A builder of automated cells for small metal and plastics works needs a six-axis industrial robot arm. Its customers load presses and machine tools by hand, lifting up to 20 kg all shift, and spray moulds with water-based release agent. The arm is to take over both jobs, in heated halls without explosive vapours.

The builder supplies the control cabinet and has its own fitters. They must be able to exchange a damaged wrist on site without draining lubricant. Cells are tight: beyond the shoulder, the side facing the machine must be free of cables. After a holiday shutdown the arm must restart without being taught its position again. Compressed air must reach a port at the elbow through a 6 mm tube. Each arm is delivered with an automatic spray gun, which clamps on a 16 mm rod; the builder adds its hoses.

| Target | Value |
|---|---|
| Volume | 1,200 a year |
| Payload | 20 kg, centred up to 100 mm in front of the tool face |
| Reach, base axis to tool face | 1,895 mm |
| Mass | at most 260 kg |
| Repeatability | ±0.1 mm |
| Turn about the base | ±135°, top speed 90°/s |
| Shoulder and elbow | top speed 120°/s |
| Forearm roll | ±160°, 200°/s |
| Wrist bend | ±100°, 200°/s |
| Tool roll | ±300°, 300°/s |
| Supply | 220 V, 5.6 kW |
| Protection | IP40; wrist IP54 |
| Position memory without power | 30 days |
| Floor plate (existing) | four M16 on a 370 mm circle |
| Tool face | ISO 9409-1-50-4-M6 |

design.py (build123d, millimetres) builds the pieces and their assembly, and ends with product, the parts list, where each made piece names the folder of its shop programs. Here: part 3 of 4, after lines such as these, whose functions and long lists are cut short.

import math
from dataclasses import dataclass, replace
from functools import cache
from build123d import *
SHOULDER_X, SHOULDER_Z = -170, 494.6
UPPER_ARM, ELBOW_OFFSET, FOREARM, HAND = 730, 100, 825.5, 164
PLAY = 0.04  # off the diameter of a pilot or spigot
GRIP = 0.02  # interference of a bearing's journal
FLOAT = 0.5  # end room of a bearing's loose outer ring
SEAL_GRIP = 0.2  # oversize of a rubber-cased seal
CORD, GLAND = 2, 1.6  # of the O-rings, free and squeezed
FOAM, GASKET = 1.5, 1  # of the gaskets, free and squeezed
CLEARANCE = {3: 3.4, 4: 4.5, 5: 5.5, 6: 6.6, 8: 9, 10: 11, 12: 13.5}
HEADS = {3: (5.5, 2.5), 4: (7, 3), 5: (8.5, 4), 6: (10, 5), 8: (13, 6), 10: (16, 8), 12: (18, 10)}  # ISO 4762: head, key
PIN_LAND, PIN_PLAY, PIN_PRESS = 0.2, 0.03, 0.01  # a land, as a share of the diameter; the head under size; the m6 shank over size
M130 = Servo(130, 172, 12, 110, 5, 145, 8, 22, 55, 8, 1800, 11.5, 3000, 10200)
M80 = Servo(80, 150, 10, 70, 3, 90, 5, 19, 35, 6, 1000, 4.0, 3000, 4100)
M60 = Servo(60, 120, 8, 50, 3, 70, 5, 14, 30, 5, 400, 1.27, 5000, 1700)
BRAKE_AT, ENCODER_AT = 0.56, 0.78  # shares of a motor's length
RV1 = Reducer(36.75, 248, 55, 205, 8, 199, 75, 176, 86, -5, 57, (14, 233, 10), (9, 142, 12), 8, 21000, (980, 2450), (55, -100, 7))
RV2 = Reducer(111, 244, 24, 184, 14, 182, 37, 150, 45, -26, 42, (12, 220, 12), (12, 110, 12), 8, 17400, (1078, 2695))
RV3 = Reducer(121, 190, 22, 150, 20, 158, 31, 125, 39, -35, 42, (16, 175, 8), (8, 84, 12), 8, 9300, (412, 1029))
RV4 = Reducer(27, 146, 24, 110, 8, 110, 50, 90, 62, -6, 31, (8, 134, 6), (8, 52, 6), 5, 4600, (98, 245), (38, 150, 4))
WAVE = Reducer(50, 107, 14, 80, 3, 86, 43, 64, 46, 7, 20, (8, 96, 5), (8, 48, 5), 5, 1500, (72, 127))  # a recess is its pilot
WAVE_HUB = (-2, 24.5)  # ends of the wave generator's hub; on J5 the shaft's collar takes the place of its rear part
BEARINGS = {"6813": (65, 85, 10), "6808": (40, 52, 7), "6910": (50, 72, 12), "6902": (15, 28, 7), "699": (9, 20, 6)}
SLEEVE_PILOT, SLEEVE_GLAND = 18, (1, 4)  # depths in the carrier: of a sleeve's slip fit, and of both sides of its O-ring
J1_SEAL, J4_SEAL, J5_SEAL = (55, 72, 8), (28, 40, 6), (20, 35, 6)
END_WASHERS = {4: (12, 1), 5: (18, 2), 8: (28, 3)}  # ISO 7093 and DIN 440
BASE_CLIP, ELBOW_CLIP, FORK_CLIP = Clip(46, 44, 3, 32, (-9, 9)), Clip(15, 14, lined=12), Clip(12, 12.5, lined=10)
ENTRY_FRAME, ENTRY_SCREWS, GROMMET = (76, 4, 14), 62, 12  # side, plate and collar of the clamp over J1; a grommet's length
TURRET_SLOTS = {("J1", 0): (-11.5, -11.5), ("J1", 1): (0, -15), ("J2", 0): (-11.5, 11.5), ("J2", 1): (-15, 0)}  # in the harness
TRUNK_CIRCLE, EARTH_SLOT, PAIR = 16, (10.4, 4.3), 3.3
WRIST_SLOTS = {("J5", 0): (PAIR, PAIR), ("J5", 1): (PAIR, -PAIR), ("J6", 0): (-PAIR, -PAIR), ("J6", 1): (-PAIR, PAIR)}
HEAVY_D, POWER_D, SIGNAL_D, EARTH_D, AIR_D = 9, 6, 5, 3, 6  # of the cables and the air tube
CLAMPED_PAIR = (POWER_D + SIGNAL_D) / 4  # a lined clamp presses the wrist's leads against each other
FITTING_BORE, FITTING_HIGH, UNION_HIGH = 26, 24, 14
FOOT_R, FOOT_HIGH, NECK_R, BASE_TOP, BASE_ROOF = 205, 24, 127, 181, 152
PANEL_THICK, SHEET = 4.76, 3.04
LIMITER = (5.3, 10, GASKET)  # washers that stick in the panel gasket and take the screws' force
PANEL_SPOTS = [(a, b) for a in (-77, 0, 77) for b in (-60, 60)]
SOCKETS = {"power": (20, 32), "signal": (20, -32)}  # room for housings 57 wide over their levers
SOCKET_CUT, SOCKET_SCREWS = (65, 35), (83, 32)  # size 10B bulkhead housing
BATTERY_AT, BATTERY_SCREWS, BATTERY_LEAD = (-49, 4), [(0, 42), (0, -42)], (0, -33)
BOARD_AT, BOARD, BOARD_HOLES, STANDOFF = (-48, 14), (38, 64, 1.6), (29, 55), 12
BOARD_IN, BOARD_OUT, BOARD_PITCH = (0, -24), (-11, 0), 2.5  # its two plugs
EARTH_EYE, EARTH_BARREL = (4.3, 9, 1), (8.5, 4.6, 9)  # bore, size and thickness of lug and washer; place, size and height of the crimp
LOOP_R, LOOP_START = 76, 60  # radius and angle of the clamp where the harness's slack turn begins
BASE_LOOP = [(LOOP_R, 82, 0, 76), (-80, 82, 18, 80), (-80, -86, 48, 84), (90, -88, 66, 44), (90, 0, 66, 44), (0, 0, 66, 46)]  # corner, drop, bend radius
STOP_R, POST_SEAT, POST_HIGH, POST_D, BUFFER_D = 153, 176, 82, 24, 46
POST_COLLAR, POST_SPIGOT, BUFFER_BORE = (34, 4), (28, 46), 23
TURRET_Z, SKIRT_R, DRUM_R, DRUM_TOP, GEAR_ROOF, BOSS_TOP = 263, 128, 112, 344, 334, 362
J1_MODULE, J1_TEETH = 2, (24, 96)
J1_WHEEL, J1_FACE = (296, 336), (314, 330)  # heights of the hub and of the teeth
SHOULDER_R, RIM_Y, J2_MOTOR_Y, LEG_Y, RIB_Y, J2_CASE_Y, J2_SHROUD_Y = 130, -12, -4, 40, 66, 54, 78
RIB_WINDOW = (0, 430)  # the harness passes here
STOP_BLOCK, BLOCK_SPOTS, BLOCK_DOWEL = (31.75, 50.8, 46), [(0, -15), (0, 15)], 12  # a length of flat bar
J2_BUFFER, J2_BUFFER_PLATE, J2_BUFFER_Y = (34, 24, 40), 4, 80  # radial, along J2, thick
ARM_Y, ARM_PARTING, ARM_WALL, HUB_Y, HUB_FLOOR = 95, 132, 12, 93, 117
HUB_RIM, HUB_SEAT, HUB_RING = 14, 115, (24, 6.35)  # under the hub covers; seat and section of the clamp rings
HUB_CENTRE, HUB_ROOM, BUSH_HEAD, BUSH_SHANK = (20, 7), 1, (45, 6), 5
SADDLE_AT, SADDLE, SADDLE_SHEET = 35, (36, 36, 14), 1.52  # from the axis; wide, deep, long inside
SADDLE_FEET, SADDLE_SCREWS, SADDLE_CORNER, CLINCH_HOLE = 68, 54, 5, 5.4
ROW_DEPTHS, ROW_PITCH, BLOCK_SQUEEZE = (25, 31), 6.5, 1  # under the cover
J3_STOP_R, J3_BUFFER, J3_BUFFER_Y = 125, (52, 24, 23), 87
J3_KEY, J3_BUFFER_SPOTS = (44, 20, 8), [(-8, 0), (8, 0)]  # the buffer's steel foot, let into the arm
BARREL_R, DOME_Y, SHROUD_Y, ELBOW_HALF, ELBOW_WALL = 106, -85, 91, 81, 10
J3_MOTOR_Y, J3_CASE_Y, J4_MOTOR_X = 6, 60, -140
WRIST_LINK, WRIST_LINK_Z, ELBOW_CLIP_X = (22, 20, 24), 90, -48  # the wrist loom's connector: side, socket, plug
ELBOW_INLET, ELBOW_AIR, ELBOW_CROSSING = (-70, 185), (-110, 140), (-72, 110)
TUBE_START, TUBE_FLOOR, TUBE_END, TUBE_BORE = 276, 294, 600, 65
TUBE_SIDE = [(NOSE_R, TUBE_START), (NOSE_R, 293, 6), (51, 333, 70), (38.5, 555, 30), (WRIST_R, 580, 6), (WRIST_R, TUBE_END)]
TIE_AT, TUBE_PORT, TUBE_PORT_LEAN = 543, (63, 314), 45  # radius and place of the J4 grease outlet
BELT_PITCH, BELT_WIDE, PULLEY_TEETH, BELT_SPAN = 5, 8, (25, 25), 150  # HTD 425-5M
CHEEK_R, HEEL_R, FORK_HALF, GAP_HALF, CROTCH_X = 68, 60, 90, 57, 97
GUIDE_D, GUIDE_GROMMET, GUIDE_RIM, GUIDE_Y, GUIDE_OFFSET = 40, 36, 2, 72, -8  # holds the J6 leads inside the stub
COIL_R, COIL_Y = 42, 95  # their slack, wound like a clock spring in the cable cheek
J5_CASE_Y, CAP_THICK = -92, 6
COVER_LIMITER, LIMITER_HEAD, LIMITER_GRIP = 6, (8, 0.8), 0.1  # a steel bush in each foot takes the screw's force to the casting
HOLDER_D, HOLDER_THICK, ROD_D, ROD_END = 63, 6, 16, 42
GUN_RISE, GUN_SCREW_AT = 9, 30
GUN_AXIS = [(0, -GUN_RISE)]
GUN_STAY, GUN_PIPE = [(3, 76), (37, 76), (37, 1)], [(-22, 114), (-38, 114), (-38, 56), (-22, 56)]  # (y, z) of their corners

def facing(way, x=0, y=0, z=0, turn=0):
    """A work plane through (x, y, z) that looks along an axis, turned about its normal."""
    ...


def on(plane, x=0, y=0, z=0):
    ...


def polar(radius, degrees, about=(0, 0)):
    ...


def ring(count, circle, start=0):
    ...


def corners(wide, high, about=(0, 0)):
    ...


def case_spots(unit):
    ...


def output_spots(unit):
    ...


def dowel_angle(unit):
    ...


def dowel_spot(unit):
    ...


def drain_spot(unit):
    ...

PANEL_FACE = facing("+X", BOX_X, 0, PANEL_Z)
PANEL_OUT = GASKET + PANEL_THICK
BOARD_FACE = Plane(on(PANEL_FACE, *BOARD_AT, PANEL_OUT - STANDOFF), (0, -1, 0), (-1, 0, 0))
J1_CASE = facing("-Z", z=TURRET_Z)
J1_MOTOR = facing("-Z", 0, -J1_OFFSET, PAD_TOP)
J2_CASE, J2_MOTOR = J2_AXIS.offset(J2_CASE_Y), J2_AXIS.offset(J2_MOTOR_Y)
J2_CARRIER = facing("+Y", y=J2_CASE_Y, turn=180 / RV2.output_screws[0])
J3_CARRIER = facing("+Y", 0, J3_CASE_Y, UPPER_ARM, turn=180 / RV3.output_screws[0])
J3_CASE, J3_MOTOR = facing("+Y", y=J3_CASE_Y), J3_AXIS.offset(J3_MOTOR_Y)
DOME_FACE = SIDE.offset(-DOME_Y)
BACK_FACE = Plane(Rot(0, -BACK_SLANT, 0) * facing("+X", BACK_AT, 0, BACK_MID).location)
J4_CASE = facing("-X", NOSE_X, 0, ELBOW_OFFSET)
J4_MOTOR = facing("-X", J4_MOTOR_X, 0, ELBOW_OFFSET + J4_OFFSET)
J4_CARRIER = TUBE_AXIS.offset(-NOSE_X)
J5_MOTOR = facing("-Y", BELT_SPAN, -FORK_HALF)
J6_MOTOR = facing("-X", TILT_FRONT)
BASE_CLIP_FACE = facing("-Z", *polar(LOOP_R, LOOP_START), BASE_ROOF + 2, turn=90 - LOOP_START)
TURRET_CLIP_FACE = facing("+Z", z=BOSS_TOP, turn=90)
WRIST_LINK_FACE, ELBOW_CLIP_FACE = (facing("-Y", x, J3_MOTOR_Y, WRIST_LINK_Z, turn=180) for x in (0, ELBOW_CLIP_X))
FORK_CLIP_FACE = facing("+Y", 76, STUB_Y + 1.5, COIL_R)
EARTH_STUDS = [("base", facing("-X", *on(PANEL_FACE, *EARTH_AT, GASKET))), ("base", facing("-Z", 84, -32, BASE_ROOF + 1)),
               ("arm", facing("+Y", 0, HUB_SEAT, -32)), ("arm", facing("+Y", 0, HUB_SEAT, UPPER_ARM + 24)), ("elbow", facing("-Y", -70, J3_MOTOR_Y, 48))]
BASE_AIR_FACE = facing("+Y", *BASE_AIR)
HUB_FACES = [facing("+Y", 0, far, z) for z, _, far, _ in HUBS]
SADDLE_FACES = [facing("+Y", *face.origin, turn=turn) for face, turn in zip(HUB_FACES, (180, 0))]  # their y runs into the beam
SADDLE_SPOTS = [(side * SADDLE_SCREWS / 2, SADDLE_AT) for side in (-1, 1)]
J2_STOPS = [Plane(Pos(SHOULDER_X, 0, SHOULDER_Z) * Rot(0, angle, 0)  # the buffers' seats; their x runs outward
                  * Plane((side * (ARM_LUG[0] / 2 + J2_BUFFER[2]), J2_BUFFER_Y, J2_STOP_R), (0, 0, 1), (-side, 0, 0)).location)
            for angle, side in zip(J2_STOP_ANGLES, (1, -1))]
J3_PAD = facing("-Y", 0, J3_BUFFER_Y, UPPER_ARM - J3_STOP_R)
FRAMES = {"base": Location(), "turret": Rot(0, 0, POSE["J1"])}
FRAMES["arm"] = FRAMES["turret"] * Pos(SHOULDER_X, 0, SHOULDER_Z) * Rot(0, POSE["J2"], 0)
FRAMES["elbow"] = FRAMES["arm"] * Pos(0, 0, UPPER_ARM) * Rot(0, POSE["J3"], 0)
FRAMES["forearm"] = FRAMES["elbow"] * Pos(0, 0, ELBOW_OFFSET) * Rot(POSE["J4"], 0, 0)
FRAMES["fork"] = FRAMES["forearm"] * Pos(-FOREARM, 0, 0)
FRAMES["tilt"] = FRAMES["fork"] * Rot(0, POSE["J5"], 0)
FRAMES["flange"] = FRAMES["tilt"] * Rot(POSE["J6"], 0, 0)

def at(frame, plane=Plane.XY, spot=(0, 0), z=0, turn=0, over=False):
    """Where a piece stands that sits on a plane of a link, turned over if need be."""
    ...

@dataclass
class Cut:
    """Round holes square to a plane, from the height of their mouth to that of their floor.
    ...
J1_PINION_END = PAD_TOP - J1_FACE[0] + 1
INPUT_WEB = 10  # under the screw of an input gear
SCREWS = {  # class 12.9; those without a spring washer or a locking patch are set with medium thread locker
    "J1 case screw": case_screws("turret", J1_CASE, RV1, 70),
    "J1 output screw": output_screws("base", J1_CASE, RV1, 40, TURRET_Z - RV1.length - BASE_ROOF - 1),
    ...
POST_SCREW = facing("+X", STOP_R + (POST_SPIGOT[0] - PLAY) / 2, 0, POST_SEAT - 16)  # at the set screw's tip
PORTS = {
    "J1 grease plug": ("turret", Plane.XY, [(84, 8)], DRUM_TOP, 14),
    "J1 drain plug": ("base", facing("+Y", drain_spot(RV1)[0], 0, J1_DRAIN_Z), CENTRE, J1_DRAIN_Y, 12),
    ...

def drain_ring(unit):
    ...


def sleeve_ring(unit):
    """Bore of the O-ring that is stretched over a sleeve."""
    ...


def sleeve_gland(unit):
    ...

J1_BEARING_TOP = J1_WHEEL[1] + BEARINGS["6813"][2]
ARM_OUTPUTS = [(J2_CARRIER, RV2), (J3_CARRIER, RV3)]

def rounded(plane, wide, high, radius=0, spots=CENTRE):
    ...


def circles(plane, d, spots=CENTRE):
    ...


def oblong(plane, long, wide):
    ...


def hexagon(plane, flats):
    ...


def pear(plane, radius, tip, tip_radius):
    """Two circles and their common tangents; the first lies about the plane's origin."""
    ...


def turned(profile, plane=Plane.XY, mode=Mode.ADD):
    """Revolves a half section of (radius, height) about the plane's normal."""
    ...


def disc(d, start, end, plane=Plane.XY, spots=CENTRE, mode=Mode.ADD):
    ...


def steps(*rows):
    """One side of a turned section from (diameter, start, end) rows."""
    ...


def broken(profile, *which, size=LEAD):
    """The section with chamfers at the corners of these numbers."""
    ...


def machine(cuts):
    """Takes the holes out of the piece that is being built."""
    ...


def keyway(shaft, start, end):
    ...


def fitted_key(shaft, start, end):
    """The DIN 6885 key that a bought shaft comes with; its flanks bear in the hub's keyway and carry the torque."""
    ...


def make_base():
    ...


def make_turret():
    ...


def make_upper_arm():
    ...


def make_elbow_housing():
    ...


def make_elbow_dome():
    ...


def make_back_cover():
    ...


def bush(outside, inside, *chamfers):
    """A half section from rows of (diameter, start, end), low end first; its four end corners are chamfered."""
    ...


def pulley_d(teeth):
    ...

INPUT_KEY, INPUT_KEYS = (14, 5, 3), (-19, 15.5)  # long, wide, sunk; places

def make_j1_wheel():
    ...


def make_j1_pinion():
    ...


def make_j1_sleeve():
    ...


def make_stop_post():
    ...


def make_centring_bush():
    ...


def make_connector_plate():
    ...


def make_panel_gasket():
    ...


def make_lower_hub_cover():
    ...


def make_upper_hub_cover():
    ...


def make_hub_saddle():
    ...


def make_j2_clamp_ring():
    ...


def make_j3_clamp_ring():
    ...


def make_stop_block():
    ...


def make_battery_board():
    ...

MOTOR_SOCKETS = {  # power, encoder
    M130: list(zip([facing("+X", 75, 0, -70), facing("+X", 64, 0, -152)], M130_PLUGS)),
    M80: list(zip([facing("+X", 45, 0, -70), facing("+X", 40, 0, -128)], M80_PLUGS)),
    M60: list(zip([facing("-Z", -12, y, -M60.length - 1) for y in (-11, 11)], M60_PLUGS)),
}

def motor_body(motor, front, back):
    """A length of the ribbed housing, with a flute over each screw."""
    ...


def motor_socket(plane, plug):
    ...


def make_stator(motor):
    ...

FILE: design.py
@cache
def make_brake(motor):
    front, back = BRAKE_AT * motor.length, ENCODER_AT * motor.length
    with BuildPart() as brake:
        motor_body(motor, front, back)
        disc(motor.shaft + 7, -back, -front, mode=Mode.SUBTRACT)
        disc(0.7 * motor.frame, -front - 10.3, -front - 4.7, mode=Mode.SUBTRACT)
    return brake.part


@cache
def make_encoder(motor):
    front, radius = ENCODER_AT * motor.length, 0.42 * motor.frame
    with BuildPart() as encoder:
        turned([(0, -motor.length), (radius - 2, -motor.length, radius / 8), (radius, -front), (radius - 9, -front), (radius - 9, -front - 14), (0, -front - 14)])
        for socket in MOTOR_SOCKETS[motor][motor is not M60:]:
            motor_socket(*socket)
        if motor is M130:
            extrude(rounded(Plane.XY.offset(-motor.length), 44, 44, 4), 1, mode=Mode.SUBTRACT)  # field of the rating plate
    return encoder.part


@cache
def make_rotor(motor):
    """Shaft with its key, magnet drum, brake disc and code disc."""
    brake, encoder, journal = -BRAKE_AT * motor.length, -ENCODER_AT * motor.length, motor.shaft + 6 - PLAY
    side = steps((0.4 * motor.frame, encoder - 8, encoder - 6), (8, encoder - 6, brake - 10), (0.66 * motor.frame, brake - 10, brake - 5),
                 (journal, brake - 5, brake + 6.1), (motor.frame / 2, brake + 6.1, -motor.flange - 0.1),
                 (journal, -motor.flange - 0.1, motor.pilot_high + 1), (motor.shaft - PLAY / 2, motor.pilot_high + 1, motor.shaft_end))
    with BuildPart() as rotor:
        turned(broken([(0, side[0][1]), *side, (0, motor.shaft_end)], -2))
        fitted_key(motor.shaft, motor.pilot_high + 7, motor.shaft_end - 2)
        disc(motor.end_screw, motor.shaft_end - 2.6 * motor.end_screw, motor.shaft_end, mode=Mode.SUBTRACT)
    return rotor.part


@cache
def make_plug(plug):
    radius, neck = plug.d / 2, 0.42 * plug.d
    bend = 0.5 * plug.d if plug.outlet else 0
    nut = min(0.9 * plug.d, plug.high - bend - 1)
    with BuildPart() as body:
        turned(broken([(0, 5), (radius - 2, 5), (radius - 2, 0), (radius, 0), (radius, nut), (neck, nut), (neck, plug.high - bend), (0, plug.high - bend)], 4))
        if plug.outlet:
            revolve(circles(Plane.XY.offset(plug.high - bend), 2 * neck), Axis((bend, 0, plug.high - bend), (0, 1, 0)), 90)
            gland = steps((2 * neck, bend, 0.6 * plug.outlet), (plug.d - 1, 0.6 * plug.outlet, plug.outlet))
            turned(broken([(0, bend), *gland, (0, plug.outlet)], -2, size=plug.d / 10), facing("+X", z=plug.high, turn=-90))
    return body.part


# ---------------------------------------------------------------- bought: reducers, whose teeth are not drawn
MAIN_BEARING = (6, 10)  # section: deep, wide
OUTPUT_RING, SLEEVE_THREAD = 50, 9


def case_ring(unit):
    return unit.pilot + 5


def main_bearing_places(unit):
    return max(unit.back, -unit.pilot_high) + 3, unit.nose_end - 4 - MAIN_BEARING[1]


def ring_groove(bore, face, into):
    turned(steps((bore - 0.6, face, face + into * GLAND), (bore + 2 * CORD + 0.8, face + into * GLAND, face)), mode=Mode.SUBTRACT)


def output_holes(unit):
    size = unit.output_screws[2]
    disc(size, unit.length - 2.2 * size, unit.length, spots=output_spots(unit), mode=Mode.SUBTRACT)
    disc(unit.dowel, unit.length - unit.dowel, unit.length, spots=[dowel_spot(unit)], mode=Mode.SUBTRACT)


def make_case(unit):
    """Pin ring and case of a cycloidal reducer."""
    (first, second), (deep, wide), seat = main_bearing_places(unit), MAIN_BEARING, unit.output
    outside = [(unit.pilot - PLAY, -unit.pilot_high, 0), (unit.outer, 0, unit.flange), (unit.nose, unit.flange, unit.nose_end)]
    inside = [(seat + 1, -unit.pilot_high, first), (seat + 2 * deep, first, first + wide), (seat - 6, first + wide, second),
              (seat + 2 * deep, second, second + wide), (seat + 1, second + wide, unit.nose_end)]
    with BuildPart() as case:
        turned(bush(outside, inside, 2, 3))
        disc(CLEARANCE[unit.case_screws[2]], 0, unit.flange, spots=case_spots(unit), mode=Mode.SUBTRACT)
        ring_groove(case_ring(unit), 0, 1)
    return case.part


def make_main_bearing(unit):
    return make_ring(unit.output, unit.output + 2 * MAIN_BEARING[0], MAIN_BEARING[1])


def make_carrier(unit, centre_shaft=0):
    """Output carrier with its cranks and cycloid discs."""
    (first, second), journal = main_bearing_places(unit), unit.output - PLAY
    waist = (first + MAIN_BEARING[1] - 0.1, second + 0.1)
    with BuildPart() as carrier:
        turned(bush([(journal, unit.back, waist[0]), (unit.output - 7, *waist), (journal, waist[1], unit.length)], [(unit.bore, unit.back, unit.length)]))
        output_holes(unit)
        if centre_shaft:
            disc(centre_shaft + 12, unit.back, 25.1, mode=Mode.SUBTRACT)
            disc(unit.drain[2], unit.back, unit.length, spots=[drain_spot(unit)], mode=Mode.SUBTRACT)
            machine([Cut("O-ring seat", "bore", Plane.XY, sleeve_gland(unit), unit.length, unit.length - SLEEVE_GLAND[1])])
        else:
            ring_groove(OUTPUT_RING, unit.length, -1)
            machine([Cut("centring bore", "bore", Plane.XY, BUSH_HEAD[0], unit.length, unit.length - BUSH_HEAD[1] - FLOAT)])
        if unit is RV1:
            disc(4, unit.length - SLEEVE_THREAD, unit.length, spots=SCREWS["J1 sleeve screw"].spots, mode=Mode.SUBTRACT)
    return carrier.part


def make_centre_shaft(unit, shaft, start, hub):
    """The hollow input gear of a J1 or J4 reducer; the wheel is keyed to it."""
    with BuildPart() as tube:
        turned(bush([(shaft + GRIP, start, hub[1]), (shaft + 12 - 2 * PLAY, hub[1], 25)], [(unit.bore, start, 25)]))
        fitted_key(shaft, hub[0] + 5, hub[1] - 2)
    return tube.part


def make_input_gear(motor, unit, end):
    """The sun gear of a J2 or J3 reducer, on the motor's shaft."""
    start, web = motor.pilot_high + 1, motor.shaft_end + INPUT_WEB
    with BuildPart() as sun:
        turned(bush([(36, start, end - 12), (unit.bore - 1, end - 12, end)],
                    [(motor.shaft, start, motor.shaft_end + 1), (CLEARANCE[motor.end_screw], motor.shaft_end + 1, web), (16, web, end)]))
        keyway(motor.shaft, start, motor.shaft_end)
    return sun.part


WAVE_BEARING_AT, WAVE_RING = 30, 30  # the bearing's place; the O-ring in the output face


def make_circular_spline():
    outside = [(WAVE.outer, 0, WAVE.flange), (WAVE.nose - PLAY, WAVE.flange, 27), (WAVE.nose - 3, 27, 29), (WAVE.nose - PLAY, 29, WAVE.nose_end)]
    recess = WAVE.pilot_high + GLAND
    inside = [(WAVE.pilot, 0, recess), (WAVE.output + 1, recess, WAVE_BEARING_AT), (78, WAVE_BEARING_AT, 40), (WAVE.output + 1, 40, WAVE.nose_end)]
    with BuildPart() as case:
        turned(bush(outside, inside, 1))
        disc(CLEARANCE[5], 0, WAVE.flange, spots=case_spots(WAVE), mode=Mode.SUBTRACT)
    return case.part


def make_cross_roller():
    with BuildPart() as race:
        turned(steps((78, 0, 10), (WAVE.output, 10, 7.05), (68.1, 7.05, 2.95), (WAVE.output, 2.95, 0)))
    return race.part


def make_flexspline():
    journal = WAVE.output - PLAY
    with BuildPart() as cup:
        turned(broken(steps((journal, WAVE.back, 33), (68, 33, 37), (journal, 37, WAVE.length), (WAVE.bore, WAVE.length, 32.5), (62, 32.5, WAVE.back)), 5))
        output_holes(WAVE)
        ring_groove(WAVE_RING, WAVE.length, -1)
    return cup.part


def make_wave_generator(start):
    hub = [(24, start, WAVE.back)] * (start < WAVE.back) + [(61.9, WAVE.back, 18), (24, 18, WAVE_HUB[1])]
    with BuildPart() as cam:
        turned(bush(hub, [(M60.shaft, start, WAVE_HUB[1])]))
        keyway(M60.shaft, start, WAVE_HUB[1])
    return cam.part


# ---------------------------------------------------------------- bought: small parts
@cache
def make_screw(size, length):
    head, key = HEADS[size]
    with BuildPart() as screw:
        turned(broken([(0, -length), *steps((size, -length, 0), (head, 0, size)), (0, size)], 1, 4, size=size / 10))
        extrude(hexagon(Plane.XY.offset(size), key), -0.55 * size, mode=Mode.SUBTRACT)
    return screw.part


@cache
def make_set_screw(size, length):
    with BuildPart() as screw:
        turned(broken([(0, -length), *steps((size, -length, 0)), (0, 0)], 1))
        extrude(hexagon(Plane.XY, size / 2), -3, mode=Mode.SUBTRACT)
    return screw.part


def make_dowel(d):
    with BuildPart() as pin:
        turned(bush([(d, 0, 2 * d)], [(0, 0, 2 * d)]))
    return pin.part


def make_diamond_pin(d):
    """The shank lies below z = 0; the head's lands look along y."""
    land, waist = PIN_LAND * d / 2, 0.35 * d
    with BuildSketch() as relief:
        Circle(d)
        Polygon((waist, 0), (land, d / 2), (-land, d / 2), (-waist, 0), (-land, -d / 2), (land, -d / 2), align=None, mode=Mode.SUBTRACT)
    with BuildPart() as pin:
        turned(bush([(d + PIN_PRESS, -d, 0), (d - PIN_PLAY, 0, d - 1)], [(0, -d, d - 1)]))
        extrude(relief.sketch, d, mode=Mode.SUBTRACT)
    return pin.part


def make_ring(bore, outer, wide):
    with BuildPart() as piece:
        turned(steps((outer, 0, wide), (bore, wide, 0)))
    return piece.part

def make_washer(size):
    return make_ring(CLEARANCE[size], *END_WASHERS[size])


def make_limiter(long):
    """Its knurl is not drawn"""
    head, thick = LIMITER_HEAD
    with BuildPart() as limiter:
        turned(broken(steps((COVER_LIMITER, 0, long - thick), (head, long - thick, long), (CLEARANCE[4], long, 0)), 0, size=0.15))
    return limiter.part


def make_clinch_nut():
    with BuildPart() as nut:
        turned(steps((CLINCH_HOLE, -0.9, 0), (7.9, 0, 2), (4, 2, -0.9)))
    return nut.part


def make_earth_lug():
    (bore, eye, thick), (reach, barrel, high) = EARTH_EYE, EARTH_BARREL
    with BuildPart() as lug:
        extrude(pear(Plane.XY, eye / 2, (reach, 0), barrel / 2 + 0.2), thick)
        disc(barrel, thick, high, spots=[(reach, 0)])
        disc(bore, 0, thick, mode=Mode.SUBTRACT)
    return lug.part


def make_race(name, outer):
    bore, outside, wide = BEARINGS[name]
    gap = PLAY * outer
    land, ridge = bore + (0.46 if outer else 0.3) * (outside - bore), bore + 0.7 * (outside - bore) + gap
    track = steps((land, wide, 0.75 * wide + gap), (ridge, 0.75 * wide + gap, 0.25 * wide - gap), (land, 0.25 * wide - gap, 0))
    with BuildPart() as race:
        turned(steps((outside if outer else bore, 0, wide)) + track)
    return race.part


def make_lip_seal(bore, outer, wide):
    r, big = bore / 2, (outer + SEAL_GRIP) / 2
    with BuildPart() as seal:
        turned([(r + 0.5, 0), (big, 0), (big, wide), (big - 2, wide), (big - 2, 2), (r + 2, 2), (r + 2, wide - 1), (r, wide - 1), (r, wide - 3)])
    return seal.part


def make_end_cap(outer, wide):
    with BuildPart() as cup:
        disc(outer + SEAL_GRIP, 0, wide)
        disc(outer - 1.4, 0, wide - 1, mode=Mode.SUBTRACT)
    return cup.part


def make_o_ring(bore):
    with BuildPart() as seal:
        Torus((bore + CORD) / 2, CORD / 2)
    return seal.part


def make_key():
    with BuildPart() as key:
        with BuildSketch():
            SlotOverall(*INPUT_KEY[:2])
        extrude(amount=INPUT_KEY[1])
    return key.part


def make_belt():
    """The teeth are drawn on the two free runs only"""
    small, large = (pulley_d(teeth) / 2 + 0.02 for teeth in PULLEY_TEETH)
    spread = math.degrees(math.acos((large - small) / BELT_SPAN))
    teeth = [polar(k * BELT_PITCH, side * (spread - 90), polar(large, side * spread)) for side in (-1, 1) for k in range(3, 28)]
    with BuildPart() as belt:
        extrude(pear(Plane.XY, large + 1.7, (BELT_SPAN, 0), small + 1.7), BELT_WIDE)
        extrude(pear(Plane.XY, large, (BELT_SPAN, 0), small), BELT_WIDE, mode=Mode.SUBTRACT)
        disc(3, 0, BELT_WIDE, spots=teeth)
    return belt.part


def make_j1_buffer():
    with BuildPart() as sleeve:
        turned(bush([(BUFFER_D, POST_COLLAR[1], POST_HIGH)], [(BUFFER_BORE, POST_COLLAR[1], POST_HIGH)]))
    return sleeve.part


def make_j2_buffer():
    with BuildPart() as block:
        extrude(rounded(Plane.XY, *J2_BUFFER[:2], 3), J2_BUFFER[2])
        disc(CLEARANCE[6], 0, J2_BUFFER_PLATE, mode=Mode.SUBTRACT)
        disc(HEADS[6][0] + 1, J2_BUFFER_PLATE, J2_BUFFER[2], mode=Mode.SUBTRACT)
    return block.part


def make_j3_buffer():
    with BuildPart() as block:
        extrude(rounded(Plane.XY.offset(1), *J3_BUFFER[:2], 4), J3_BUFFER[2])
        extrude(oblong(Plane.XY.offset(1), J3_KEY[0] - 0.1, J3_KEY[1] - 0.1), -J3_KEY[2] - 1)
        disc(CLEARANCE[6], -J3_KEY[2], J3_BUFFER[2], spots=J3_BUFFER_SPOTS, mode=Mode.SUBTRACT)
        disc(HEADS[6][0] + 1, SCREWS["J3 buffer screw"].head, J3_BUFFER[2] + 1, spots=J3_BUFFER_SPOTS, mode=Mode.SUBTRACT)
    return block.part


def make_fitting(thread, flats, high, bore, inside):
    """A screw-in fitting for the conduit or the air tube."""
    with BuildPart() as fitting:
        extrude(hexagon(Plane.XY, flats), 6)
        turned(bush([(thread, -inside, 0), (flats - 1, 0, high)], [(0, -inside, high)]))
        disc(bore, -inside, high, mode=Mode.SUBTRACT)
    return fitting.part


def make_clip(size):
    """The cables pass along x."""
    side, hoop = size.bore / 2 + size.strip, facing("+X", z=size.high)
    with BuildPart() as clip:
        disc(2 * side, -size.wide / 2, size.wide / 2, hoop)
        extrude(rounded(Plane.XY, size.wide, size.strip, spots=[(0, side + 0.25 - size.strip / 2)]), size.high)
        extrude(rounded(Plane.XY, size.wide, 14, spots=[(0, side + 6.5)]), size.strip)
        disc(size.bore, -size.wide / 2, size.wide / 2, hoop, mode=Mode.SUBTRACT)
        disc(CLEARANCE[6 if size is BASE_CLIP else 5], 0, size.strip, spots=size.spots, mode=Mode.SUBTRACT)
    return clip.part


def make_clip_lining(size):
    """It is drawn unsqueezed, and without its lips round the strip"""
    hoop = facing("+X", z=size.high)
    with BuildPart() as lining:
        disc(size.bore, -size.wide / 2, size.wide / 2, hoop)
        disc(size.lined, -size.wide / 2, size.wide / 2, hoop, mode=Mode.SUBTRACT)
    return lining.part


def make_entry_frame():
    """Holds the harness to the turret, and closes the J1 sleeve."""
    side, plate, collar = ENTRY_FRAME
    with BuildPart() as frame:
        extrude(rounded(Plane.XY, side, side, 8), plate)
        disc(BASE_CLIP.bore + 10, plate, collar)
        disc(BASE_CLIP.bore, collar - GROMMET, collar, mode=Mode.SUBTRACT)
        disc(BASE_CLIP.bore - 2, 0, collar, mode=Mode.SUBTRACT)
        disc(CLEARANCE[5], 0, plate, spots=SCREWS["Turret clip screw"].spots, mode=Mode.SUBTRACT)
    return frame.part


def make_grommet(seat, holes):
    with BuildPart() as grommet:
        disc(seat + SEAL_GRIP, 0, GROMMET)
        for d, slot in holes:
            disc(d - 0.4, 0, GROMMET, spots=[slot], mode=Mode.SUBTRACT)
    return grommet.part


def make_hub_grommet(holes):
    """The cables pass along z, and rims hook round the saddle's legs. It is drawn unsqueezed"""
    wide, deep, long = SADDLE
    with BuildPart() as block:
        extrude(rounded(Plane.XY, wide + SEAL_GRIP, deep + BLOCK_SQUEEZE, 2, [(0, -deep / 2)]), long / 2, both=True)
        for side in (-1, 1):
            extrude(rounded(Plane.XY.offset(side * long / 2), 8, deep / 2, 1, [(x, -deep / 3) for x in (2 - wide / 2, wide / 2 - 2)]), side * 3)
        for d, slot in holes:
            disc(d - 0.4, -long / 2, long / 2, spots=[slot], mode=Mode.SUBTRACT)
    return block.part


def make_wrist_socket():
    side, long, _ = WRIST_LINK
    mouth = facing("+X", long / 2, 0, ELBOW_CLIP.high)
    with BuildPart() as socket:
        extrude(rounded(Plane.XY, 28, 22, 3, [(0, 13)]), ELBOW_CLIP.high - side / 2)
        extrude(rounded(mouth, side, side), -long)
        extrude(rounded(mouth, side - 4, side - 4, 1), -8, mode=Mode.SUBTRACT)
        disc(CLEARANCE[4], 0, 3, spots=SCREWS["Wrist socket screw"].spots, mode=Mode.SUBTRACT)
    return socket.part


def make_wrist_plug():
    side, socket, long = WRIST_LINK
    mouth = facing("+X", socket / 2, 0, ELBOW_CLIP.high)
    with BuildPart() as plug:
        extrude(rounded(mouth, side, side, 3), long)
        extrude(rounded(mouth, side - 4.1, side - 4.1, 1), -8)
    return plug.part


def make_lock_nut():
    with BuildPart() as nut:
        extrude(hexagon(Plane.XY, 37), 4)
        disc(32, 0, 4, mode=Mode.SUBTRACT)
    return nut.part


SOCKET_DEEP = 18


def make_panel_socket():
    with BuildPart() as socket:
        extrude(rounded(Plane.XY, SOCKET_SCREWS[0] + 10, SOCKET_SCREWS[1] + 11, 4), 4)
        extrude(rounded(Plane.XY, 72, 42, 4), 27)
        extrude(rounded(Plane.XY, SOCKET_CUT[0] - 1, SOCKET_CUT[1] - 1, 3), -SOCKET_DEEP)
        disc(3, 7, 15, spots=[(7 * a, 5 * b - 12.5) for a in range(-3, 4) for b in range(6)], mode=Mode.SUBTRACT)
        disc(CLEARANCE[4], 0, 4, spots=corners(*SOCKET_SCREWS), mode=Mode.SUBTRACT)
        disc(5, -40, 40, facing("+X", z=18))
        extrude(rounded(Plane.XY.offset(27), 66, 36, 2), -12, mode=Mode.SUBTRACT)
    return socket.part


def make_battery_box():
    with BuildPart() as box:
        extrude(rounded(Plane.XY, 20, 2 * BATTERY_SCREWS[0][1] + 10, 5), 4)
        extrude(rounded(Plane.XY, 36, 74, 4), 17)
        fillet(box.edges().group_by(Axis.Z)[-1], 3)
        disc(8, -PANEL_THICK - 1, 0, spots=[BATTERY_LEAD])
        disc(CLEARANCE[4], 0, 4, spots=BATTERY_SCREWS, mode=Mode.SUBTRACT)
    return box.part


def make_cable_tie():
    (wide_r, wide_at, _), (slim_r, slim_at, _) = TUBE_SIDE[2:4]
    inner = [(wide_r + (slim_r - wide_r) * (z - wide_at) / (slim_at - wide_at), z) for z in (TIE_AT - 2, TIE_AT + 2)]
    with BuildPart() as tie:
        turned([*inner, *[(r + 1.2, z) for r, z in inner[::-1]]])
        extrude(rounded(Plane.XY.offset(TIE_AT - 2), 7, 6, 1, [(0, -inner[0][0] - 3.3)]), 4)
        extrude(rounded(Plane.XY.offset(TIE_AT - 2), 1.2, 10, spots=[(0, -inner[0][0] - 10)]), 4)
    return tie.part


def bent_rod(d, points, bend=6):
    with BuildLine(Plane.YZ) as path:
        FilletPolyline(*points, radius=bend)
    sweep(circles(Plane(path.wire() @ 0, z_dir=path.wire() % 0), d), path.wire())


def make_gun_body():
    with BuildPart() as body:
        extrude(rounded(Plane.XY.offset(13), 30, 44, 5, [(0, 4 - GUN_RISE)]), 38)
        disc(26, 51, 100, spots=GUN_AXIS)
        turned(bush([(20, -21, -17), (42, -17, 17), (20, 17, 21)], [(0, -21, 21)], 2, 3), facing("+X", 0, -GUN_RISE, 78))
        bent_rod(4, GUN_STAY, 3)
        disc(ROD_D, 13, ROD_END, mode=Mode.SUBTRACT)
        disc(12, 90, 100, spots=GUN_AXIS, mode=Mode.SUBTRACT)
        disc(6, 0, 15, facing("+X", z=GUN_SCREW_AT), mode=Mode.SUBTRACT)
    return body.part


def make_gun_head():
    with BuildPart() as head:
        extrude(rounded(Plane.XY.offset(100), 24, 28, 4, GUN_AXIS), 20)
        extrude(hexagon(facing("+Z", 0, -GUN_RISE, 120), 21), 14)
        disc(12, 92, 142, spots=GUN_AXIS)
        extrude(hexagon(facing("+Y", 0, -GUN_RISE, 111), 13), 26)
        bent_rod(6, GUN_PIPE)
    return head.part


def make_gun_nozzle():
    with BuildPart() as nozzle:
        turned([(0, 144), *steps((12, 144, 134), (16, 134, 152), (21, 152, 172), (14, 172, 182), (27, 182, 212)), (5, 230), (0, 230)], facing("+Z", 0, -GUN_RISE))
        turned(bush([(12, 0, 16), (22, 16, 26)], [(0, 0, 26)]), facing("-Y", 0, -GUN_RISE, 199))
    return nozzle.part


# ---------------------------------------------------------------- harness but for the leads of J1 and J2
MOTORS = {  # frame, seat, motor, turn of its plugs
    "J1": ("turret", J1_MOTOR, M130, 90), "J2": ("turret", J2_MOTOR, M130, 180), "J3": ("elbow", J3_MOTOR, M80, 0),
    "J4": ("elbow", J4_MOTOR, M60, 0), "J5": ("fork", J5_MOTOR, M60, 0), "J6": ("tilt", J6_MOTOR, M60, 0),
}
HARNESS_Y, LOOP_Y, CHEEK_Y = ARM_PARTING, (292, 300), FORK_CLIP_FACE.origin.Y + FORK_CLIP.high
CONDUIT_D, ROWS_END, LINER_START = 28, 68, 140  # from each axis: the rows pass the screw heads, and gather into a liner through the beam
TRUNK_SLOTS = dict(zip([(axis, kind) for axis in list(MOTORS)[2:] for kind in (0, 1)], ring(8, TRUNK_CIRCLE)))
GUIDE_SLOTS = {("J6", 0): (PAIR, 0), ("J6", 1): (-PAIR, 0)}


def lead_d(axis, kind):
    return SIGNAL_D if kind else HEAVY_D if MOTORS[axis][2] is M130 else POWER_D


def lead_holes(slots, shift=0):
    return [(lead_d(*lead), (a, b + shift)) for lead, (a, b) in slots.items()]


def body_of(frame):
    return "forearm" if frame == "fork" else frame


def plug_place(axis, kind):
    frame, seat, motor, turn = MOTORS[axis]
    return at(frame, seat) * MOTOR_SOCKETS[motor][kind][0].location * Rot(0, 0, turn)


def way(frame, *points, bend=20):
    """Corners of a cable's way on one link, each with its bend radius."""
    return [(body_of(frame), (FRAMES[frame] * Pos(*point)).position, bend) for point in points]


def into_plug(axis, kind, lead, bend=20):
    frame, _, motor, _ = MOTORS[axis]
    plug = MOTOR_SOCKETS[motor][kind][1]
    points = [(plug.outlet + s, 0, plug.high) if plug.outlet else (0, 0, plug.high + s) for s in (lead, 0)]
    return [(body_of(frame), (plug_place(axis, kind) * Pos(*point)).position, bend) for point in points]


def strand(trunk, slot, across):
    """The way of one cable in a bundle: slot is its place in the bundle's section."""
    runs = [(b[1] - a[1]).normalized() for a, b in zip(trunk, trunk[1:])]
    shift, points = across * slot[0] + runs[0].cross(across) * slot[1], []
    for (body, point, bend), before, after in zip(trunk, [runs[0], *runs], [*runs, runs[-1]]):
        mitre = before + after
        corner = shift - before * (shift.dot(mitre) / before.dot(mitre))
        inward = shift.dot((after - before * after.dot(before)).normalized()) if (after - before).length > 0.01 else 0
        points.append((body, point + corner, max(bend - inward, 20)))
        shift = corner - after * corner.dot(after)
    return points


def clamped_strand(trunk, slot, across, leg):
    """The way of one of the wrist's leads; along this leg it lies in a lined clamp."""
    free, held = (strand(trunk, [share * place for place in slot], across) for share in (1, CLAMPED_PAIR / PAIR))
    free[leg], free[leg + 1] = held[leg], held[leg + 1]
    return free


def cable(d, nodes, finish="black rubber"):
    """A cable through corners, each rounded by its bend radius or by what its legs allow."""
    legs = [b[1] - a[1] for a, b in zip(nodes, nodes[1:])]
    runs = [leg.normalized() for leg in legs]
    halves = [0, *[math.radians(a.get_angle(b)) / 2 for a, b in zip(runs, runs[1:])], 0]
    wanted = [node[2] * math.tan(half) for node, half in zip(nodes, halves)]
    room = [min(1, leg.length / max(a + b, 0.01)) for leg, a, b in zip(legs, wanted, wanted[1:])]
    through = [(nodes[0][0], nodes[0][1], runs[0])]
    for k, (body, point, _) in enumerate(nodes[1:-1], 1):
        reach, before, after = wanted[k] * min(room[k - 1], room[k]), runs[k - 1], runs[k]
        through.append((body, point - before * reach, before))
        if halves[k] > 0.4:
            through.append((body, point + (after - before).normalized() * reach * math.tan(halves[k] / 2), (before + after).normalized()))
        through.append((body, point + after * reach, after))
    through.append((nodes[-1][0], nodes[-1][1], runs[-1]))
    inner = [p for p, q in zip(through[1:], through[2:]) if min((p[1] - q[1]).length, (p[1] - through[0][1]).length) > 2]
    return {"d": d, "finish": finish, "through": [[body, list(point), list(run)] for body, point, run in (through[0], *inner, through[-1])]}


def j1_riser():
    """From the base's clamp the harness makes a slack turn, then rises through J1: 0.9 m take its twist, 170 degrees a metre."""
    top = Rot(0, 0, LOOP_START) * Pos(0, 0, BASE_CLIP_FACE.origin.Z - BASE_CLIP.high)
    turn = [("base", (top * Pos(x, y, -drop)).position, bend) for x, y, drop, bend in [(LOOP_R, -34, 0, 30), *BASE_LOOP]]
    return turn + way("base", (0, 0, BASE_TOP)) + way("turret", (0, 0, BOSS_TOP))


def base_grip():
    """The harness's section in the base's clamp."""
    riser = j1_riser()
    across = strand(riser[::-1], (1, 0), TURRET_CLIP_FACE.x_dir)[-1][1] - riser[0][1]
    return Plane(on(BASE_CLIP_FACE, z=BASE_CLIP.high), across, riser[1][1] - riser[0][1]).offset(-GROMMET / 2)


def conduit_loops():
    """Corners of the conduits over J2 and J3."""
    return (way("turret", (RIB_WINDOW[0], LOOP_Y[0], RIB_WINDOW[1]), (SHOULDER_X, LOOP_Y[0], SHOULDER_Z), bend=90),
            way("elbow", (0, LOOP_Y[1], 0), (ELBOW_INLET[0], LOOP_Y[1], ELBOW_INLET[1]), bend=3.5 * CONDUIT_D))


def trunk_parts():
    """The trunk's way to the lower hub, through the upper arm, and on into the elbow."""
    shoulder_loop, elbow_loop = conduit_loops()
    return (j1_riser() + way("turret", (RIB_WINDOW[0], 0, RIB_WINDOW[1]), bend=38) + shoulder_loop, way("arm", (0, HARNESS_Y, 0), (0, HARNESS_Y, UPPER_ARM)),
            elbow_loop + way("elbow", (ELBOW_INLET[0], ELBOW_HALF - ELBOW_WALL, ELBOW_INLET[1])))


def trunk_strand(slot):
    """One cable of the trunk, in the same three parts."""
    before, beam, after = trunk_parts()
    nodes = strand(before + beam + after, slot, base_grip().x_dir)
    return nodes[:len(before)], nodes[len(before):-len(after)], nodes[-len(after):]


def gland_grip(frame, seat):
    """The trunk's section in a gland's insert."""
    point = at(frame, seat, z=GROMMET / 2).position
    middle, marked = ([node[1] for part in trunk_strand(slot) for node in part] for slot in ((0, 0), (1, 0)))
    k = min(range(len(middle) - 1), key=lambda k: Edge.make_line(middle[k], middle[k + 1]).distance_to(point))
    run, across = (middle[k + 1] - middle[k]).normalized(), marked[k] - middle[k]
    return Plane(point, across - run * across.dot(run), run).offset(-GROMMET / 2)


@cache
def hub_corners(slot):
    """A cable's corners in the lower and the upper hub, in the arm's frame."""
    return [(FRAMES["arm"].inverse() * Pos(node[1])).position for node in trunk_strand(slot)[1]]


@cache
def saddle_rows():
    """Each cable's place under a hub cover; the four on the inside of the bend lie in the shallow row."""
    slots = sorted([*TRUNK_SLOTS.values(), (0, 0)], key=lambda slot: -hub_corners(slot)[0].Y)
    rows = [sorted(row, key=lambda slot: hub_corners(slot)[0].X) for row in (slots[:4], slots[4:])]
    return {slot: (ROW_PITCH * (k - (len(row) - 1) / 2), -deep) for row, deep in zip(rows, ROW_DEPTHS) for k, slot in enumerate(row)}


def row_holes():
    return [(d, saddle_rows()[slot]) for d, slot in [*lead_holes(TRUNK_SLOTS), (AIR_D, (0, 0))]]


def through_arm(slot):
    """A cable's whole way in the trunk: in the arm it goes from gland to saddle, along the liner, and from saddle to gland."""
    (before, _, after), (lower, upper), (x, drop) = trunk_strand(slot), hub_corners(slot), saddle_rows()[slot]
    y = HUB_FACES[0].origin.Y + drop
    half = [(x, y, SADDLE_AT - SADDLE[2] / 2 + 1), (x, y, ROWS_END), (lower.X, lower.Y, LINER_START)]
    return before + way("arm", (lower.X, y, lower.Z), *half, *[(a, b, UPPER_ARM - c) for a, b, c in half[::-1]], (upper.X, y, upper.Z)) + after


def j5_coil():
    """From the guide in the tilt body to the fork's clamp: one and three quarter turns, which open and close as J5 tilts."""
    square = [(1, -1), (-1, -1), (-1, 1), (1, 1), (1, -1), (-1, -1), (-1, 1)]
    first, *turns = [(a * COIL_R, COIL_Y - (COIL_Y - CHEEK_Y) * k / (len(square) - 1), b * COIL_R) for k, (a, b) in enumerate(square)]
    return (way("tilt", (GUIDE_OFFSET, 35, 0), (GUIDE_OFFSET, COIL_Y, 0)) + way("fork", (COIL_R - 2, COIL_Y, 18), bend=22) + way("fork", first, bend=32)
            + way("fork", *turns, bend=COIL_R) + way("fork", on(FORK_CLIP_FACE, FORK_CLIP.wide, 0, FORK_CLIP.high), (CROTCH_X + 10, CHEEK_Y, COIL_R)))


def harness():
    riser, wide = j1_riser(), base_grip().x_dir
    (window_x, window_z), (inlet_x, inlet_z) = RIB_WINDOW, ELBOW_INLET
    shoulder_loop, elbow_loop = conduit_loops()
    link_side, socket_long, plug_long = WRIST_LINK
    wrist = (way("elbow", *[on(WRIST_LINK_FACE, x, 0, ELBOW_CLIP.high) for x in (socket_long / 2 + plug_long, 14 - ELBOW_CLIP_X)],
                 (J4_MOTOR_X + 14, 0, ELBOW_OFFSET), (J4_MOTOR_X - 10, 0, ELBOW_OFFSET)) + way("forearm", (-TUBE_FLOOR, 0, 0), (-TUBE_END, 0, 0)))

    def from_panel(spot, bend=30):
        return way("base", *[on(PANEL_FACE, *spot, PANEL_OUT - SOCKET_DEEP - lead) for lead in (0, 16)], bend=bend)

    def onward(nodes, far, bend=20):
        return nodes + [(nodes[-1][0], nodes[-1][1] + (nodes[-1][1] - nodes[-2][1]).normalized() * far, bend)]

    def under_j4_motor(nodes, far):
        """From the elbow's gland down beside the motor, and on across the elbow."""
        body, corner, bend = onward(nodes, 21)[-1]
        drop = on(Plane(FRAMES["elbow"]), ELBOW_CROSSING[0] - inlet_x, 0, ELBOW_CROSSING[1] - inlet_z) - FRAMES["elbow"].position
        return [*nodes, (body, corner, bend), (body, corner + drop, bend), (body, onward(nodes, far)[-1][1] + drop, bend)]

    risen = {lead: strand(riser, slot, wide) for lead, slot in TURRET_SLOTS.items()}
    fed = {lead: through_arm(slot) for lead, slot in TRUNK_SLOTS.items()}
    ways = {
        ("J1", 0): onward(risen["J1", 0], 62, 28) + way("turret", (72, -30, 424), (92, -62, 362), bend=28) + into_plug("J1", 0, 42, 30),
        ("J1", 1): onward(risen["J1", 1], 84) + way("turret", (105, -30, 446)) + into_plug("J1", 1, 19, 18),
        ("J2", 0): onward(risen["J2", 0], 66, 27) + way("turret", (-62, -30, 428), (-82, -38, 376), bend=27) + into_plug("J2", 0, 18, 27),
        ("J2", 1): onward(risen["J2", 1], 84) + way("turret", (-75, -42, 446), (-92, -90, 390)) + into_plug("J2", 1, 38),
    }
    for kind in (0, 1):
        ways["J3", kind] = under_j4_motor(fed["J3", kind], 90) + into_plug("J3", kind, 50 + 16 * kind)
        ways["J4", kind] = onward(fed["J4", kind], 21) + into_plug("J4", kind, 32 + 6 * kind)
    loom = []
    for (axis, kind), (a, b) in WRIST_SLOTS.items():
        entry = [on(WRIST_LINK_FACE, b, -link_side / 2 - lead, z) for lead, z in ((22 - a, -28), (22 - a, ELBOW_CLIP.high - a), (0, ELBOW_CLIP.high - a))]
        ways[axis, kind] = onward(fed[axis, kind], 33) + way("elbow", *entry)
        nodes = onward(clamped_strand(wrist, (a, b), Vector(0, 1, 0), 0), 37.5 - a)
        if axis == "J6":
            nodes = (nodes + way("fork", (BELT_SPAN + 35, CHEEK_Y, -b))
                     + clamped_strand(j5_coil(), GUIDE_SLOTS[axis, kind], at("tilt").z_axis.direction, -3)[::-1])
        loom.append(cable(lead_d(axis, kind), nodes + into_plug(axis, kind, 19)))
    cables = []
    for (axis, kind), nodes in sorted(ways.items()):
        a, b = list(SOCKETS.values())[kind]
        cables.append(cable(lead_d(axis, kind), from_panel((a + 10 * int(axis[1]) - 35, b - 6)) + nodes))
    inlet = way("base", *[on(BASE_AIR_FACE, z=-UNION_HIGH - lead) for lead in (0, 34)])
    outlet = way("elbow", (ELBOW_AIR[0], 42, ELBOW_AIR[1]), (ELBOW_AIR[0], ELBOW_HALF - 1 - UNION_HIGH, ELBOW_AIR[1]))
    cables += [*loom, cable(AIR_D, inlet + onward(through_arm((0, 0)), 29) + outlet, "blue plastic")]
    hub_tips = [way("arm", on(face, z=FITTING_HIGH)) for face in HUB_FACES]
    cables.append(cable(CONDUIT_D, way("turret", (window_x, RIB_Y - 1 + FITTING_HIGH, window_z)) + shoulder_loop + hub_tips[0], "black plastic"))
    cables.append(cable(CONDUIT_D, hub_tips[1] + elbow_loop + way("elbow", (inlet_x, ELBOW_HALF - 1 + FITTING_HIGH, inlet_z)), "black plastic"))
    cables.append(cable(CONDUIT_D, way("arm", (0, HARNESS_Y, LINER_START), (0, HARNESS_Y, UPPER_ARM - LINER_START)), "black plastic"))
    lead = (BATTERY_AT[0] + BATTERY_LEAD[0], BATTERY_AT[1] + BATTERY_LEAD[1])
    for pin, colour in ((-BOARD_PITCH / 2, "red plastic"), (BOARD_PITCH / 2, "black plastic")):
        pad = (BOARD_IN[0] + pin, BOARD_IN[1])
        cables.append(cable(1.4, way("base", on(PANEL_FACE, lead[0] - pin, lead[1], GASKET - 1), on(PANEL_FACE, lead[0] - pin, lead[1], -28),
                                     on(BOARD_FACE, *pad, 20), on(BOARD_FACE, *pad, BOARD[2]), bend=8), colour))
    for pin in range(7):
        pad, contact = (BOARD_OUT[0], BOARD_OUT[1] + BOARD_PITCH * (3 - pin)), (SOCKETS["signal"][0] - 4 - 4 * pin, SOCKETS["signal"][1] + 12)
        cables.append(cable(1.4, way("base", on(BOARD_FACE, *pad, BOARD[2]), on(BOARD_FACE, *pad, 22), on(PANEL_FACE, *contact, -30),
                                     on(PANEL_FACE, *contact, PANEL_OUT - SOCKET_DEEP), bend=8), "red plastic" if pin < 6 else "black plastic"))
    earth = from_panel((SOCKETS["power"][0] + 28, SOCKETS["power"][1] + 8), bend=12)
    (to_arm, _, to_elbow), (reach, _, crimp) = trunk_strand(EARTH_SLOT), EARTH_BARREL
    leads = (45, 35, 24, 22, 34)
    panel, base, lower, upper, elbow = (way(frame, on(stud, reach, 0, lead), on(stud, reach, 0, crimp), bend=12) for (frame, stud), lead in zip(EARTH_STUDS, leads))
    below, above = (way("arm", (corner.X, HUB_SEAT + 40, corner.Z), bend=12) for corner in hub_corners(EARTH_SLOT))
    wires = onward(earth, 16, 12) + panel, earth + base, earth + to_arm + below + lower, upper[::-1] + above + under_j4_motor(to_elbow, 99) + elbow
    return cables + [cable(EARTH_D, nodes, "green plastic") for nodes in wires]


# ---------------------------------------------------------------- assembly
J1_MESH, J4_MESH = 180 / J1_TEETH[1], 90  # turns that put a tooth into a gap
J1_CENTRE = J1_CASE.rotated((0, 0, J1_MESH))
PULLEY_SIDE = facing("-Y", y=J5_CASE_Y)
CYCLOIDS = {  # unit, frame and seat of the case, frame and seat of the carrier
    "J1": (RV1, "turret", J1_CASE, "base", J1_CASE), "J2": (RV2, "turret", J2_CASE, "arm", J2_CARRIER),
    "J3": (RV3, "elbow", J3_CASE, "arm", J3_CARRIER), "J4": (RV4, "elbow", J4_CASE, "forearm", J4_CARRIER),
}
FITTINGS = [("turret", facing("+Y", RIB_WINDOW[0], RIB_Y - 1, RIB_WINDOW[1])), ("elbow", facing("+Y", ELBOW_INLET[0], ELBOW_HALF - 1, ELBOW_INLET[1]))]
GROMMETS = [("base", base_grip()), ("turret", TURRET_CLIP_FACE.offset(ENTRY_FRAME[2] - GROMMET))]
GLANDS = FITTINGS + [("arm", face.offset(SHEET)) for face in HUB_FACES]
GUIDE_TOP = facing("+Y", y=GUIDE_Y, turn=-90)
TRUNK_HOLES = [*lead_holes(TRUNK_SLOTS), (AIR_D, (0, 0)), (EARTH_D, EARTH_SLOT)]
UNIONS = [("base", BASE_AIR_FACE), ("elbow", facing("+Y", ELBOW_AIR[0], ELBOW_HALF - 1, ELBOW_AIR[1]))]


def screws(name):
    joint = SCREWS[name]
    return [place * make_screw(joint.size, joint.length) for place in joint.places()]


def limiters(name):
    joint = SCREWS[name]
    return [at(joint.frame, joint.plane, spot) * make_limiter(joint.head) for spot in joint.spots]


def grease_plugs(name):
    frame, plane, spots, seat, _ = PORTS[name]
    return [at(frame, plane, spot, seat) * make_set_screw(8, 8) for spot in spots]


def main_bearings(axis):
    unit, frame, seat, *_ = CYCLOIDS[axis]
    return [at(frame, seat, z=z) * make_main_bearing(unit) for z in main_bearing_places(unit)]


def case_seal(axis):
    unit, frame, seat, *_ = CYCLOIDS[axis]
    return at(frame, seat, z=0.3 * CORD) * make_o_ring(case_ring(unit))


def motor_seal(axis):
    frame, seat, motor, _ = MOTORS[axis]
    return at(frame, seat, z=motor.pilot_high + GLAND / 2) * make_o_ring(motor.pilot - 2 * CORD)


def sleeve_seal(axis):
    unit, *_, frame, seat = CYCLOIDS[axis]
    return at(frame, seat, z=unit.length - sum(SLEEVE_GLAND) / 2) * make_o_ring(sleeve_ring(unit))


def drain_seal(axis):
    unit, *_, frame, seat = CYCLOIDS[axis]
    return at(frame, seat, drain_spot(unit), unit.length + GLAND / 2) * make_o_ring(drain_ring(unit))


def wave_case_seal(frame, seat):
    return at(frame, seat, z=WAVE.pilot_high + GLAND / 2) * make_o_ring(WAVE.pilot - 2 * CORD)


def wave_output_seal(frame, seat):
    return at(frame, seat, z=WAVE.length - 0.3 * CORD) * make_o_ring(WAVE_RING)


def output_dowel(frame, seat, unit, in_link=False):
    """Its shank is pressed into the reducer's carrier; a flexspline bears no press, so there it stands in the link."""
    return at(frame, seat, dowel_spot(unit), unit.length, dowel_angle(unit)) * Rot(180 * in_link, 0, 0) * make_diamond_pin(unit.dowel)


def motor_plug(axis, kind):
    return plug_place(axis, kind) * make_plug(MOTOR_SOCKETS[MOTORS[axis][2]][kind][1])


if __name__ == "__main__":
    assembly = Compound(children=[
        at("base") * make_base(),  # Base-1
        at("base", PANEL_FACE) * make_panel_gasket(),  # Panel gasket-1
        *[at("base", PANEL_FACE, spot) * make_ring(*LIMITER) for spot in PANEL_SPOTS],  # Panel washer
        at("base", PANEL_FACE, z=GASKET) * make_connector_plate(),  # Connector plate-1
        at("base", PANEL_FACE, SOCKETS["power"], PANEL_OUT) * make_panel_socket(),  # Power socket-1
        at("base", PANEL_FACE, SOCKETS["signal"], PANEL_OUT) * make_panel_socket(),  # Signal socket-1
        at("base", PANEL_FACE, BATTERY_AT, PANEL_OUT) * make_battery_box(),  # Battery pack-1
        at("base", BOARD_FACE) * make_battery_board(),  # Battery board-1
        *[at("base", BOARD_FACE, spot, -STANDOFF) * make_ring(3, 4.2, STANDOFF) for spot in corners(*BOARD_HOLES)],  # Standoff
        *[at(*stud) * make_earth_lug() for stud in EARTH_STUDS],  # Earth lug
        *[at(*stud, z=EARTH_EYE[2]) * make_ring(*EARTH_EYE) for stud in EARTH_STUDS],  # Earth washer
        *[at(*place) * make_grommet(BASE_CLIP.bore, TRUNK_HOLES + lead_holes(TURRET_SLOTS)) for place in GROMMETS],  # Harness grommet
        *[at(*place) * make_fitting(12, 15, UNION_HIGH, 4, UNION_HIGH) for place in UNIONS],  # Air union
        at("base", BASE_CLIP_FACE) * make_clip(BASE_CLIP),  # Base harness clip-1
        at("base", spot=(STOP_R, 0), z=POST_SEAT) * make_stop_post(),  # Stop post-1
        at("base", spot=(STOP_R, 0), z=POST_SEAT) * make_j1_buffer(),  # J1 buffer-1
        at("base", POST_SCREW, z=12) * make_set_screw(8, 12),  # Stop post screw-1
        at("turret", J1_CASE) * make_case(RV1),  # J1 reducer case-1
        *main_bearings("J1"),  # J1 main bearing
        at("base", J1_CASE) * make_carrier(RV1, 65),  # J1 reducer carrier-1

        at("turret", J1_CENTRE) * make_centre_shaft(RV1, 65, TURRET_Z - J1_BEARING_TOP, [TURRET_Z - z for z in J1_WHEEL[::-1]]),  # J1 reducer input-1
        case_seal("J1"),  # J1 case O-ring-1
        motor_seal("J1"),  # J1 motor O-ring-1
        output_dowel("base", J1_CASE, RV1),  # J1 dowel-1
        at("base", J1_CASE, z=RV1.length) * make_j1_sleeve(),  # J1 sleeve-1
        sleeve_seal("J1"),  # J1 sleeve O-ring-1
        drain_seal("J1"),  # J1 drain O-ring-1
        at("turret", turn=J1_MESH) * make_j1_wheel(),  # J1 wheel-1
        at("turret", z=J1_WHEEL[1]) * make_race("6813", False),  # J1 bearing inner-1
        at("turret", z=J1_WHEEL[1]) * make_race("6813", True),  # J1 bearing outer-1
        at("turret", z=J1_BEARING_TOP + J1_SEAL[2] + 2, over=True) * make_lip_seal(*J1_SEAL),  # J1 lip seal-1
        at("turret") * make_turret(),  # Turret-1
        at("turret", J1_CASE, (-STOP_R, 0)) * make_stop_block(),  # Stop block-1
        at("turret", J1_CASE, (-STOP_R, 0), -BLOCK_DOWEL) * make_dowel(BLOCK_DOWEL),  # Stop block dowel-1
        at("turret", TURRET_CLIP_FACE) * make_entry_frame(),  # Turret harness clip-1
        at("turret", J1_MOTOR) * make_stator(M130),  # J1 motor stator-1
        at("turret", J1_MOTOR) * make_rotor(M130),  # J1 motor rotor-1
        at("turret", J1_MOTOR) * make_brake(M130),  # J1 brake-1
        at("turret", J1_MOTOR) * make_encoder(M130),  # J1 encoder-1
        motor_plug("J1", 0),  # J1 power plug-1
        motor_plug("J1", 1),  # J1 signal plug-1
        at("turret", J1_MOTOR) * make_j1_pinion(),  # J1 pinion-1
        at("turret", J1_MOTOR, z=J1_PINION_END) * make_washer(8),  # J1 pinion washer-1
        at("turret", J2_CASE) * make_case(RV2),  # J2 reducer case-1
        *main_bearings("J2"),  # J2 main bearing
        at("arm", J2_CARRIER) * make_carrier(RV2),  # J2 reducer carrier-1
        at("turret", J2_MOTOR) * make_input_gear(M130, RV2, 92),  # J2 reducer input-1
        case_seal("J2"),  # J2 case O-ring-1
        motor_seal("J2"),  # J2 motor O-ring-1
        at("arm", J2_CARRIER, z=RV2.length - 0.3 * CORD) * make_o_ring(OUTPUT_RING),  # J2 output O-ring-1
        output_dowel("arm", J2_CARRIER, RV2),  # J2 dowel-1
        at("turret", J2_MOTOR) * make_stator(M130),  # J2 motor stator-1
        at("turret", J2_MOTOR) * make_rotor(M130),  # J2 motor rotor-1
        at("turret", J2_MOTOR) * make_brake(M130),  # J2 brake-1
        at("turret", J2_MOTOR) * make_encoder(M130),  # J2 encoder-1
        motor_plug("J2", 0),  # J2 power plug-1
        motor_plug("J2", 1),  # J2 signal plug-1
        *[at("turret", seat) * make_j2_buffer() for seat in J2_STOPS],  # J2 buffer
        at("arm") * make_upper_arm(),  # Upper arm-1
        at("arm", J2_CARRIER, z=HUB_SEAT - J2_CASE_Y) * make_j2_clamp_ring(),  # J2 clamp ring-1
        at("arm", J3_CARRIER, z=HUB_SEAT - J3_CASE_Y) * make_j3_clamp_ring(),  # J3 clamp ring-1
        *[at("arm", plane, z=unit.length) * make_centring_bush() for plane, unit in ARM_OUTPUTS],  # Centring bush
        at("arm", SADDLE_FACES[0]) * make_lower_hub_cover(),  # Lower hub cover-1
        at("arm", SADDLE_FACES[1]) * make_upper_hub_cover(),  # Upper hub cover-1
        *[at("arm", face, (0, SADDLE_AT)) * make_hub_saddle() for face in SADDLE_FACES],  # Hub saddle
        *[at("arm", face, spot, -SADDLE_SHEET, over=True) * make_clinch_nut() for face in SADDLE_FACES for spot in SADDLE_SPOTS],  # Saddle nut
        *[at("arm", facing("+Z", *on(face, y=SADDLE_AT))) * make_hub_grommet(row_holes()) for face in SADDLE_FACES],  # Hub grommet
        *[at(*place) * make_fitting(32, 37, FITTING_HIGH, FITTING_BORE, 8) for place in FITTINGS],  # Conduit fitting
        *[gland_grip(*place).location * make_grommet(FITTING_BORE, TRUNK_HOLES) for place in GLANDS],  # Gland insert
        *[at("arm", face, z=SHEET) * make_fitting(32, 37, FITTING_HIGH, FITTING_BORE, 8) for face in HUB_FACES],  # Swivel fitting
        *[at("arm", face, over=True) * make_lock_nut() for face in HUB_FACES],  # Lock nut
        at("arm", J3_PAD) * make_j3_buffer(),  # J3 buffer-1
        at("elbow", J3_CASE) * make_case(RV3),  # J3 reducer case-1
        *main_bearings("J3"),  # J3 main bearing
        at("arm", J3_CARRIER) * make_carrier(RV3),  # J3 reducer carrier-1
        at("elbow", J3_MOTOR) * make_input_gear(M80, RV3, 82),  # J3 reducer input-1
        case_seal("J3"),  # J3 case O-ring-1
        motor_seal("J3"),  # J3 motor O-ring-1
        at("arm", J3_CARRIER, z=RV3.length - 0.3 * CORD) * make_o_ring(OUTPUT_RING),  # J3 output O-ring-1
        output_dowel("arm", J3_CARRIER, RV3),  # J3 dowel-1
        at("elbow") * make_elbow_housing(),  # Elbow housing-1
        at("elbow", J3_MOTOR) * make_stator(M80),  # J3 motor stator-1
        at("elbow", J3_MOTOR) * make_rotor(M80),  # J3 motor rotor-1
        at("elbow", J3_MOTOR) * make_brake(M80),  # J3 brake-1
        at("elbow", J3_MOTOR) * make_encoder(M80),  # J3 encoder-1
        motor_plug("J3", 0),  # J3 power plug-1
        motor_plug("J3", 1),  # J3 signal plug-1
        at("elbow", DOME_FACE) * make_elbow_dome(),  # Elbow dome-1
        at("elbow", BACK_FACE) * make_back_cover(),  # Back cover-1
        at("elbow", WRIST_LINK_FACE) * make_wrist_socket(),  # Wrist socket-1
        at("elbow", WRIST_LINK_FACE) * make_wrist_plug(),  # Wrist plug-1
        at("elbow", ELBOW_CLIP_FACE) * make_clip(ELBOW_CLIP),  # Elbow harness clip-1
        at("elbow", ELBOW_CLIP_FACE) * make_clip_lining(ELBOW_CLIP),  # Elbow clip lining-1
        at("elbow", J4_MOTOR) * make_stator(M60),  # J4 motor stator-1
        at("elbow", J4_MOTOR, turn=J4_MESH) * make_rotor(M60),  # J4 motor rotor-1
        at("elbow", J4_MOTOR) * make_brake(M60),  # J4 brake-1
        at("elbow", J4_MOTOR) * make_encoder(M60),  # J4 encoder-1
        motor_plug("J4", 0),  # J4 power plug-1
        motor_plug("J4", 1),  # J4 signal plug-1
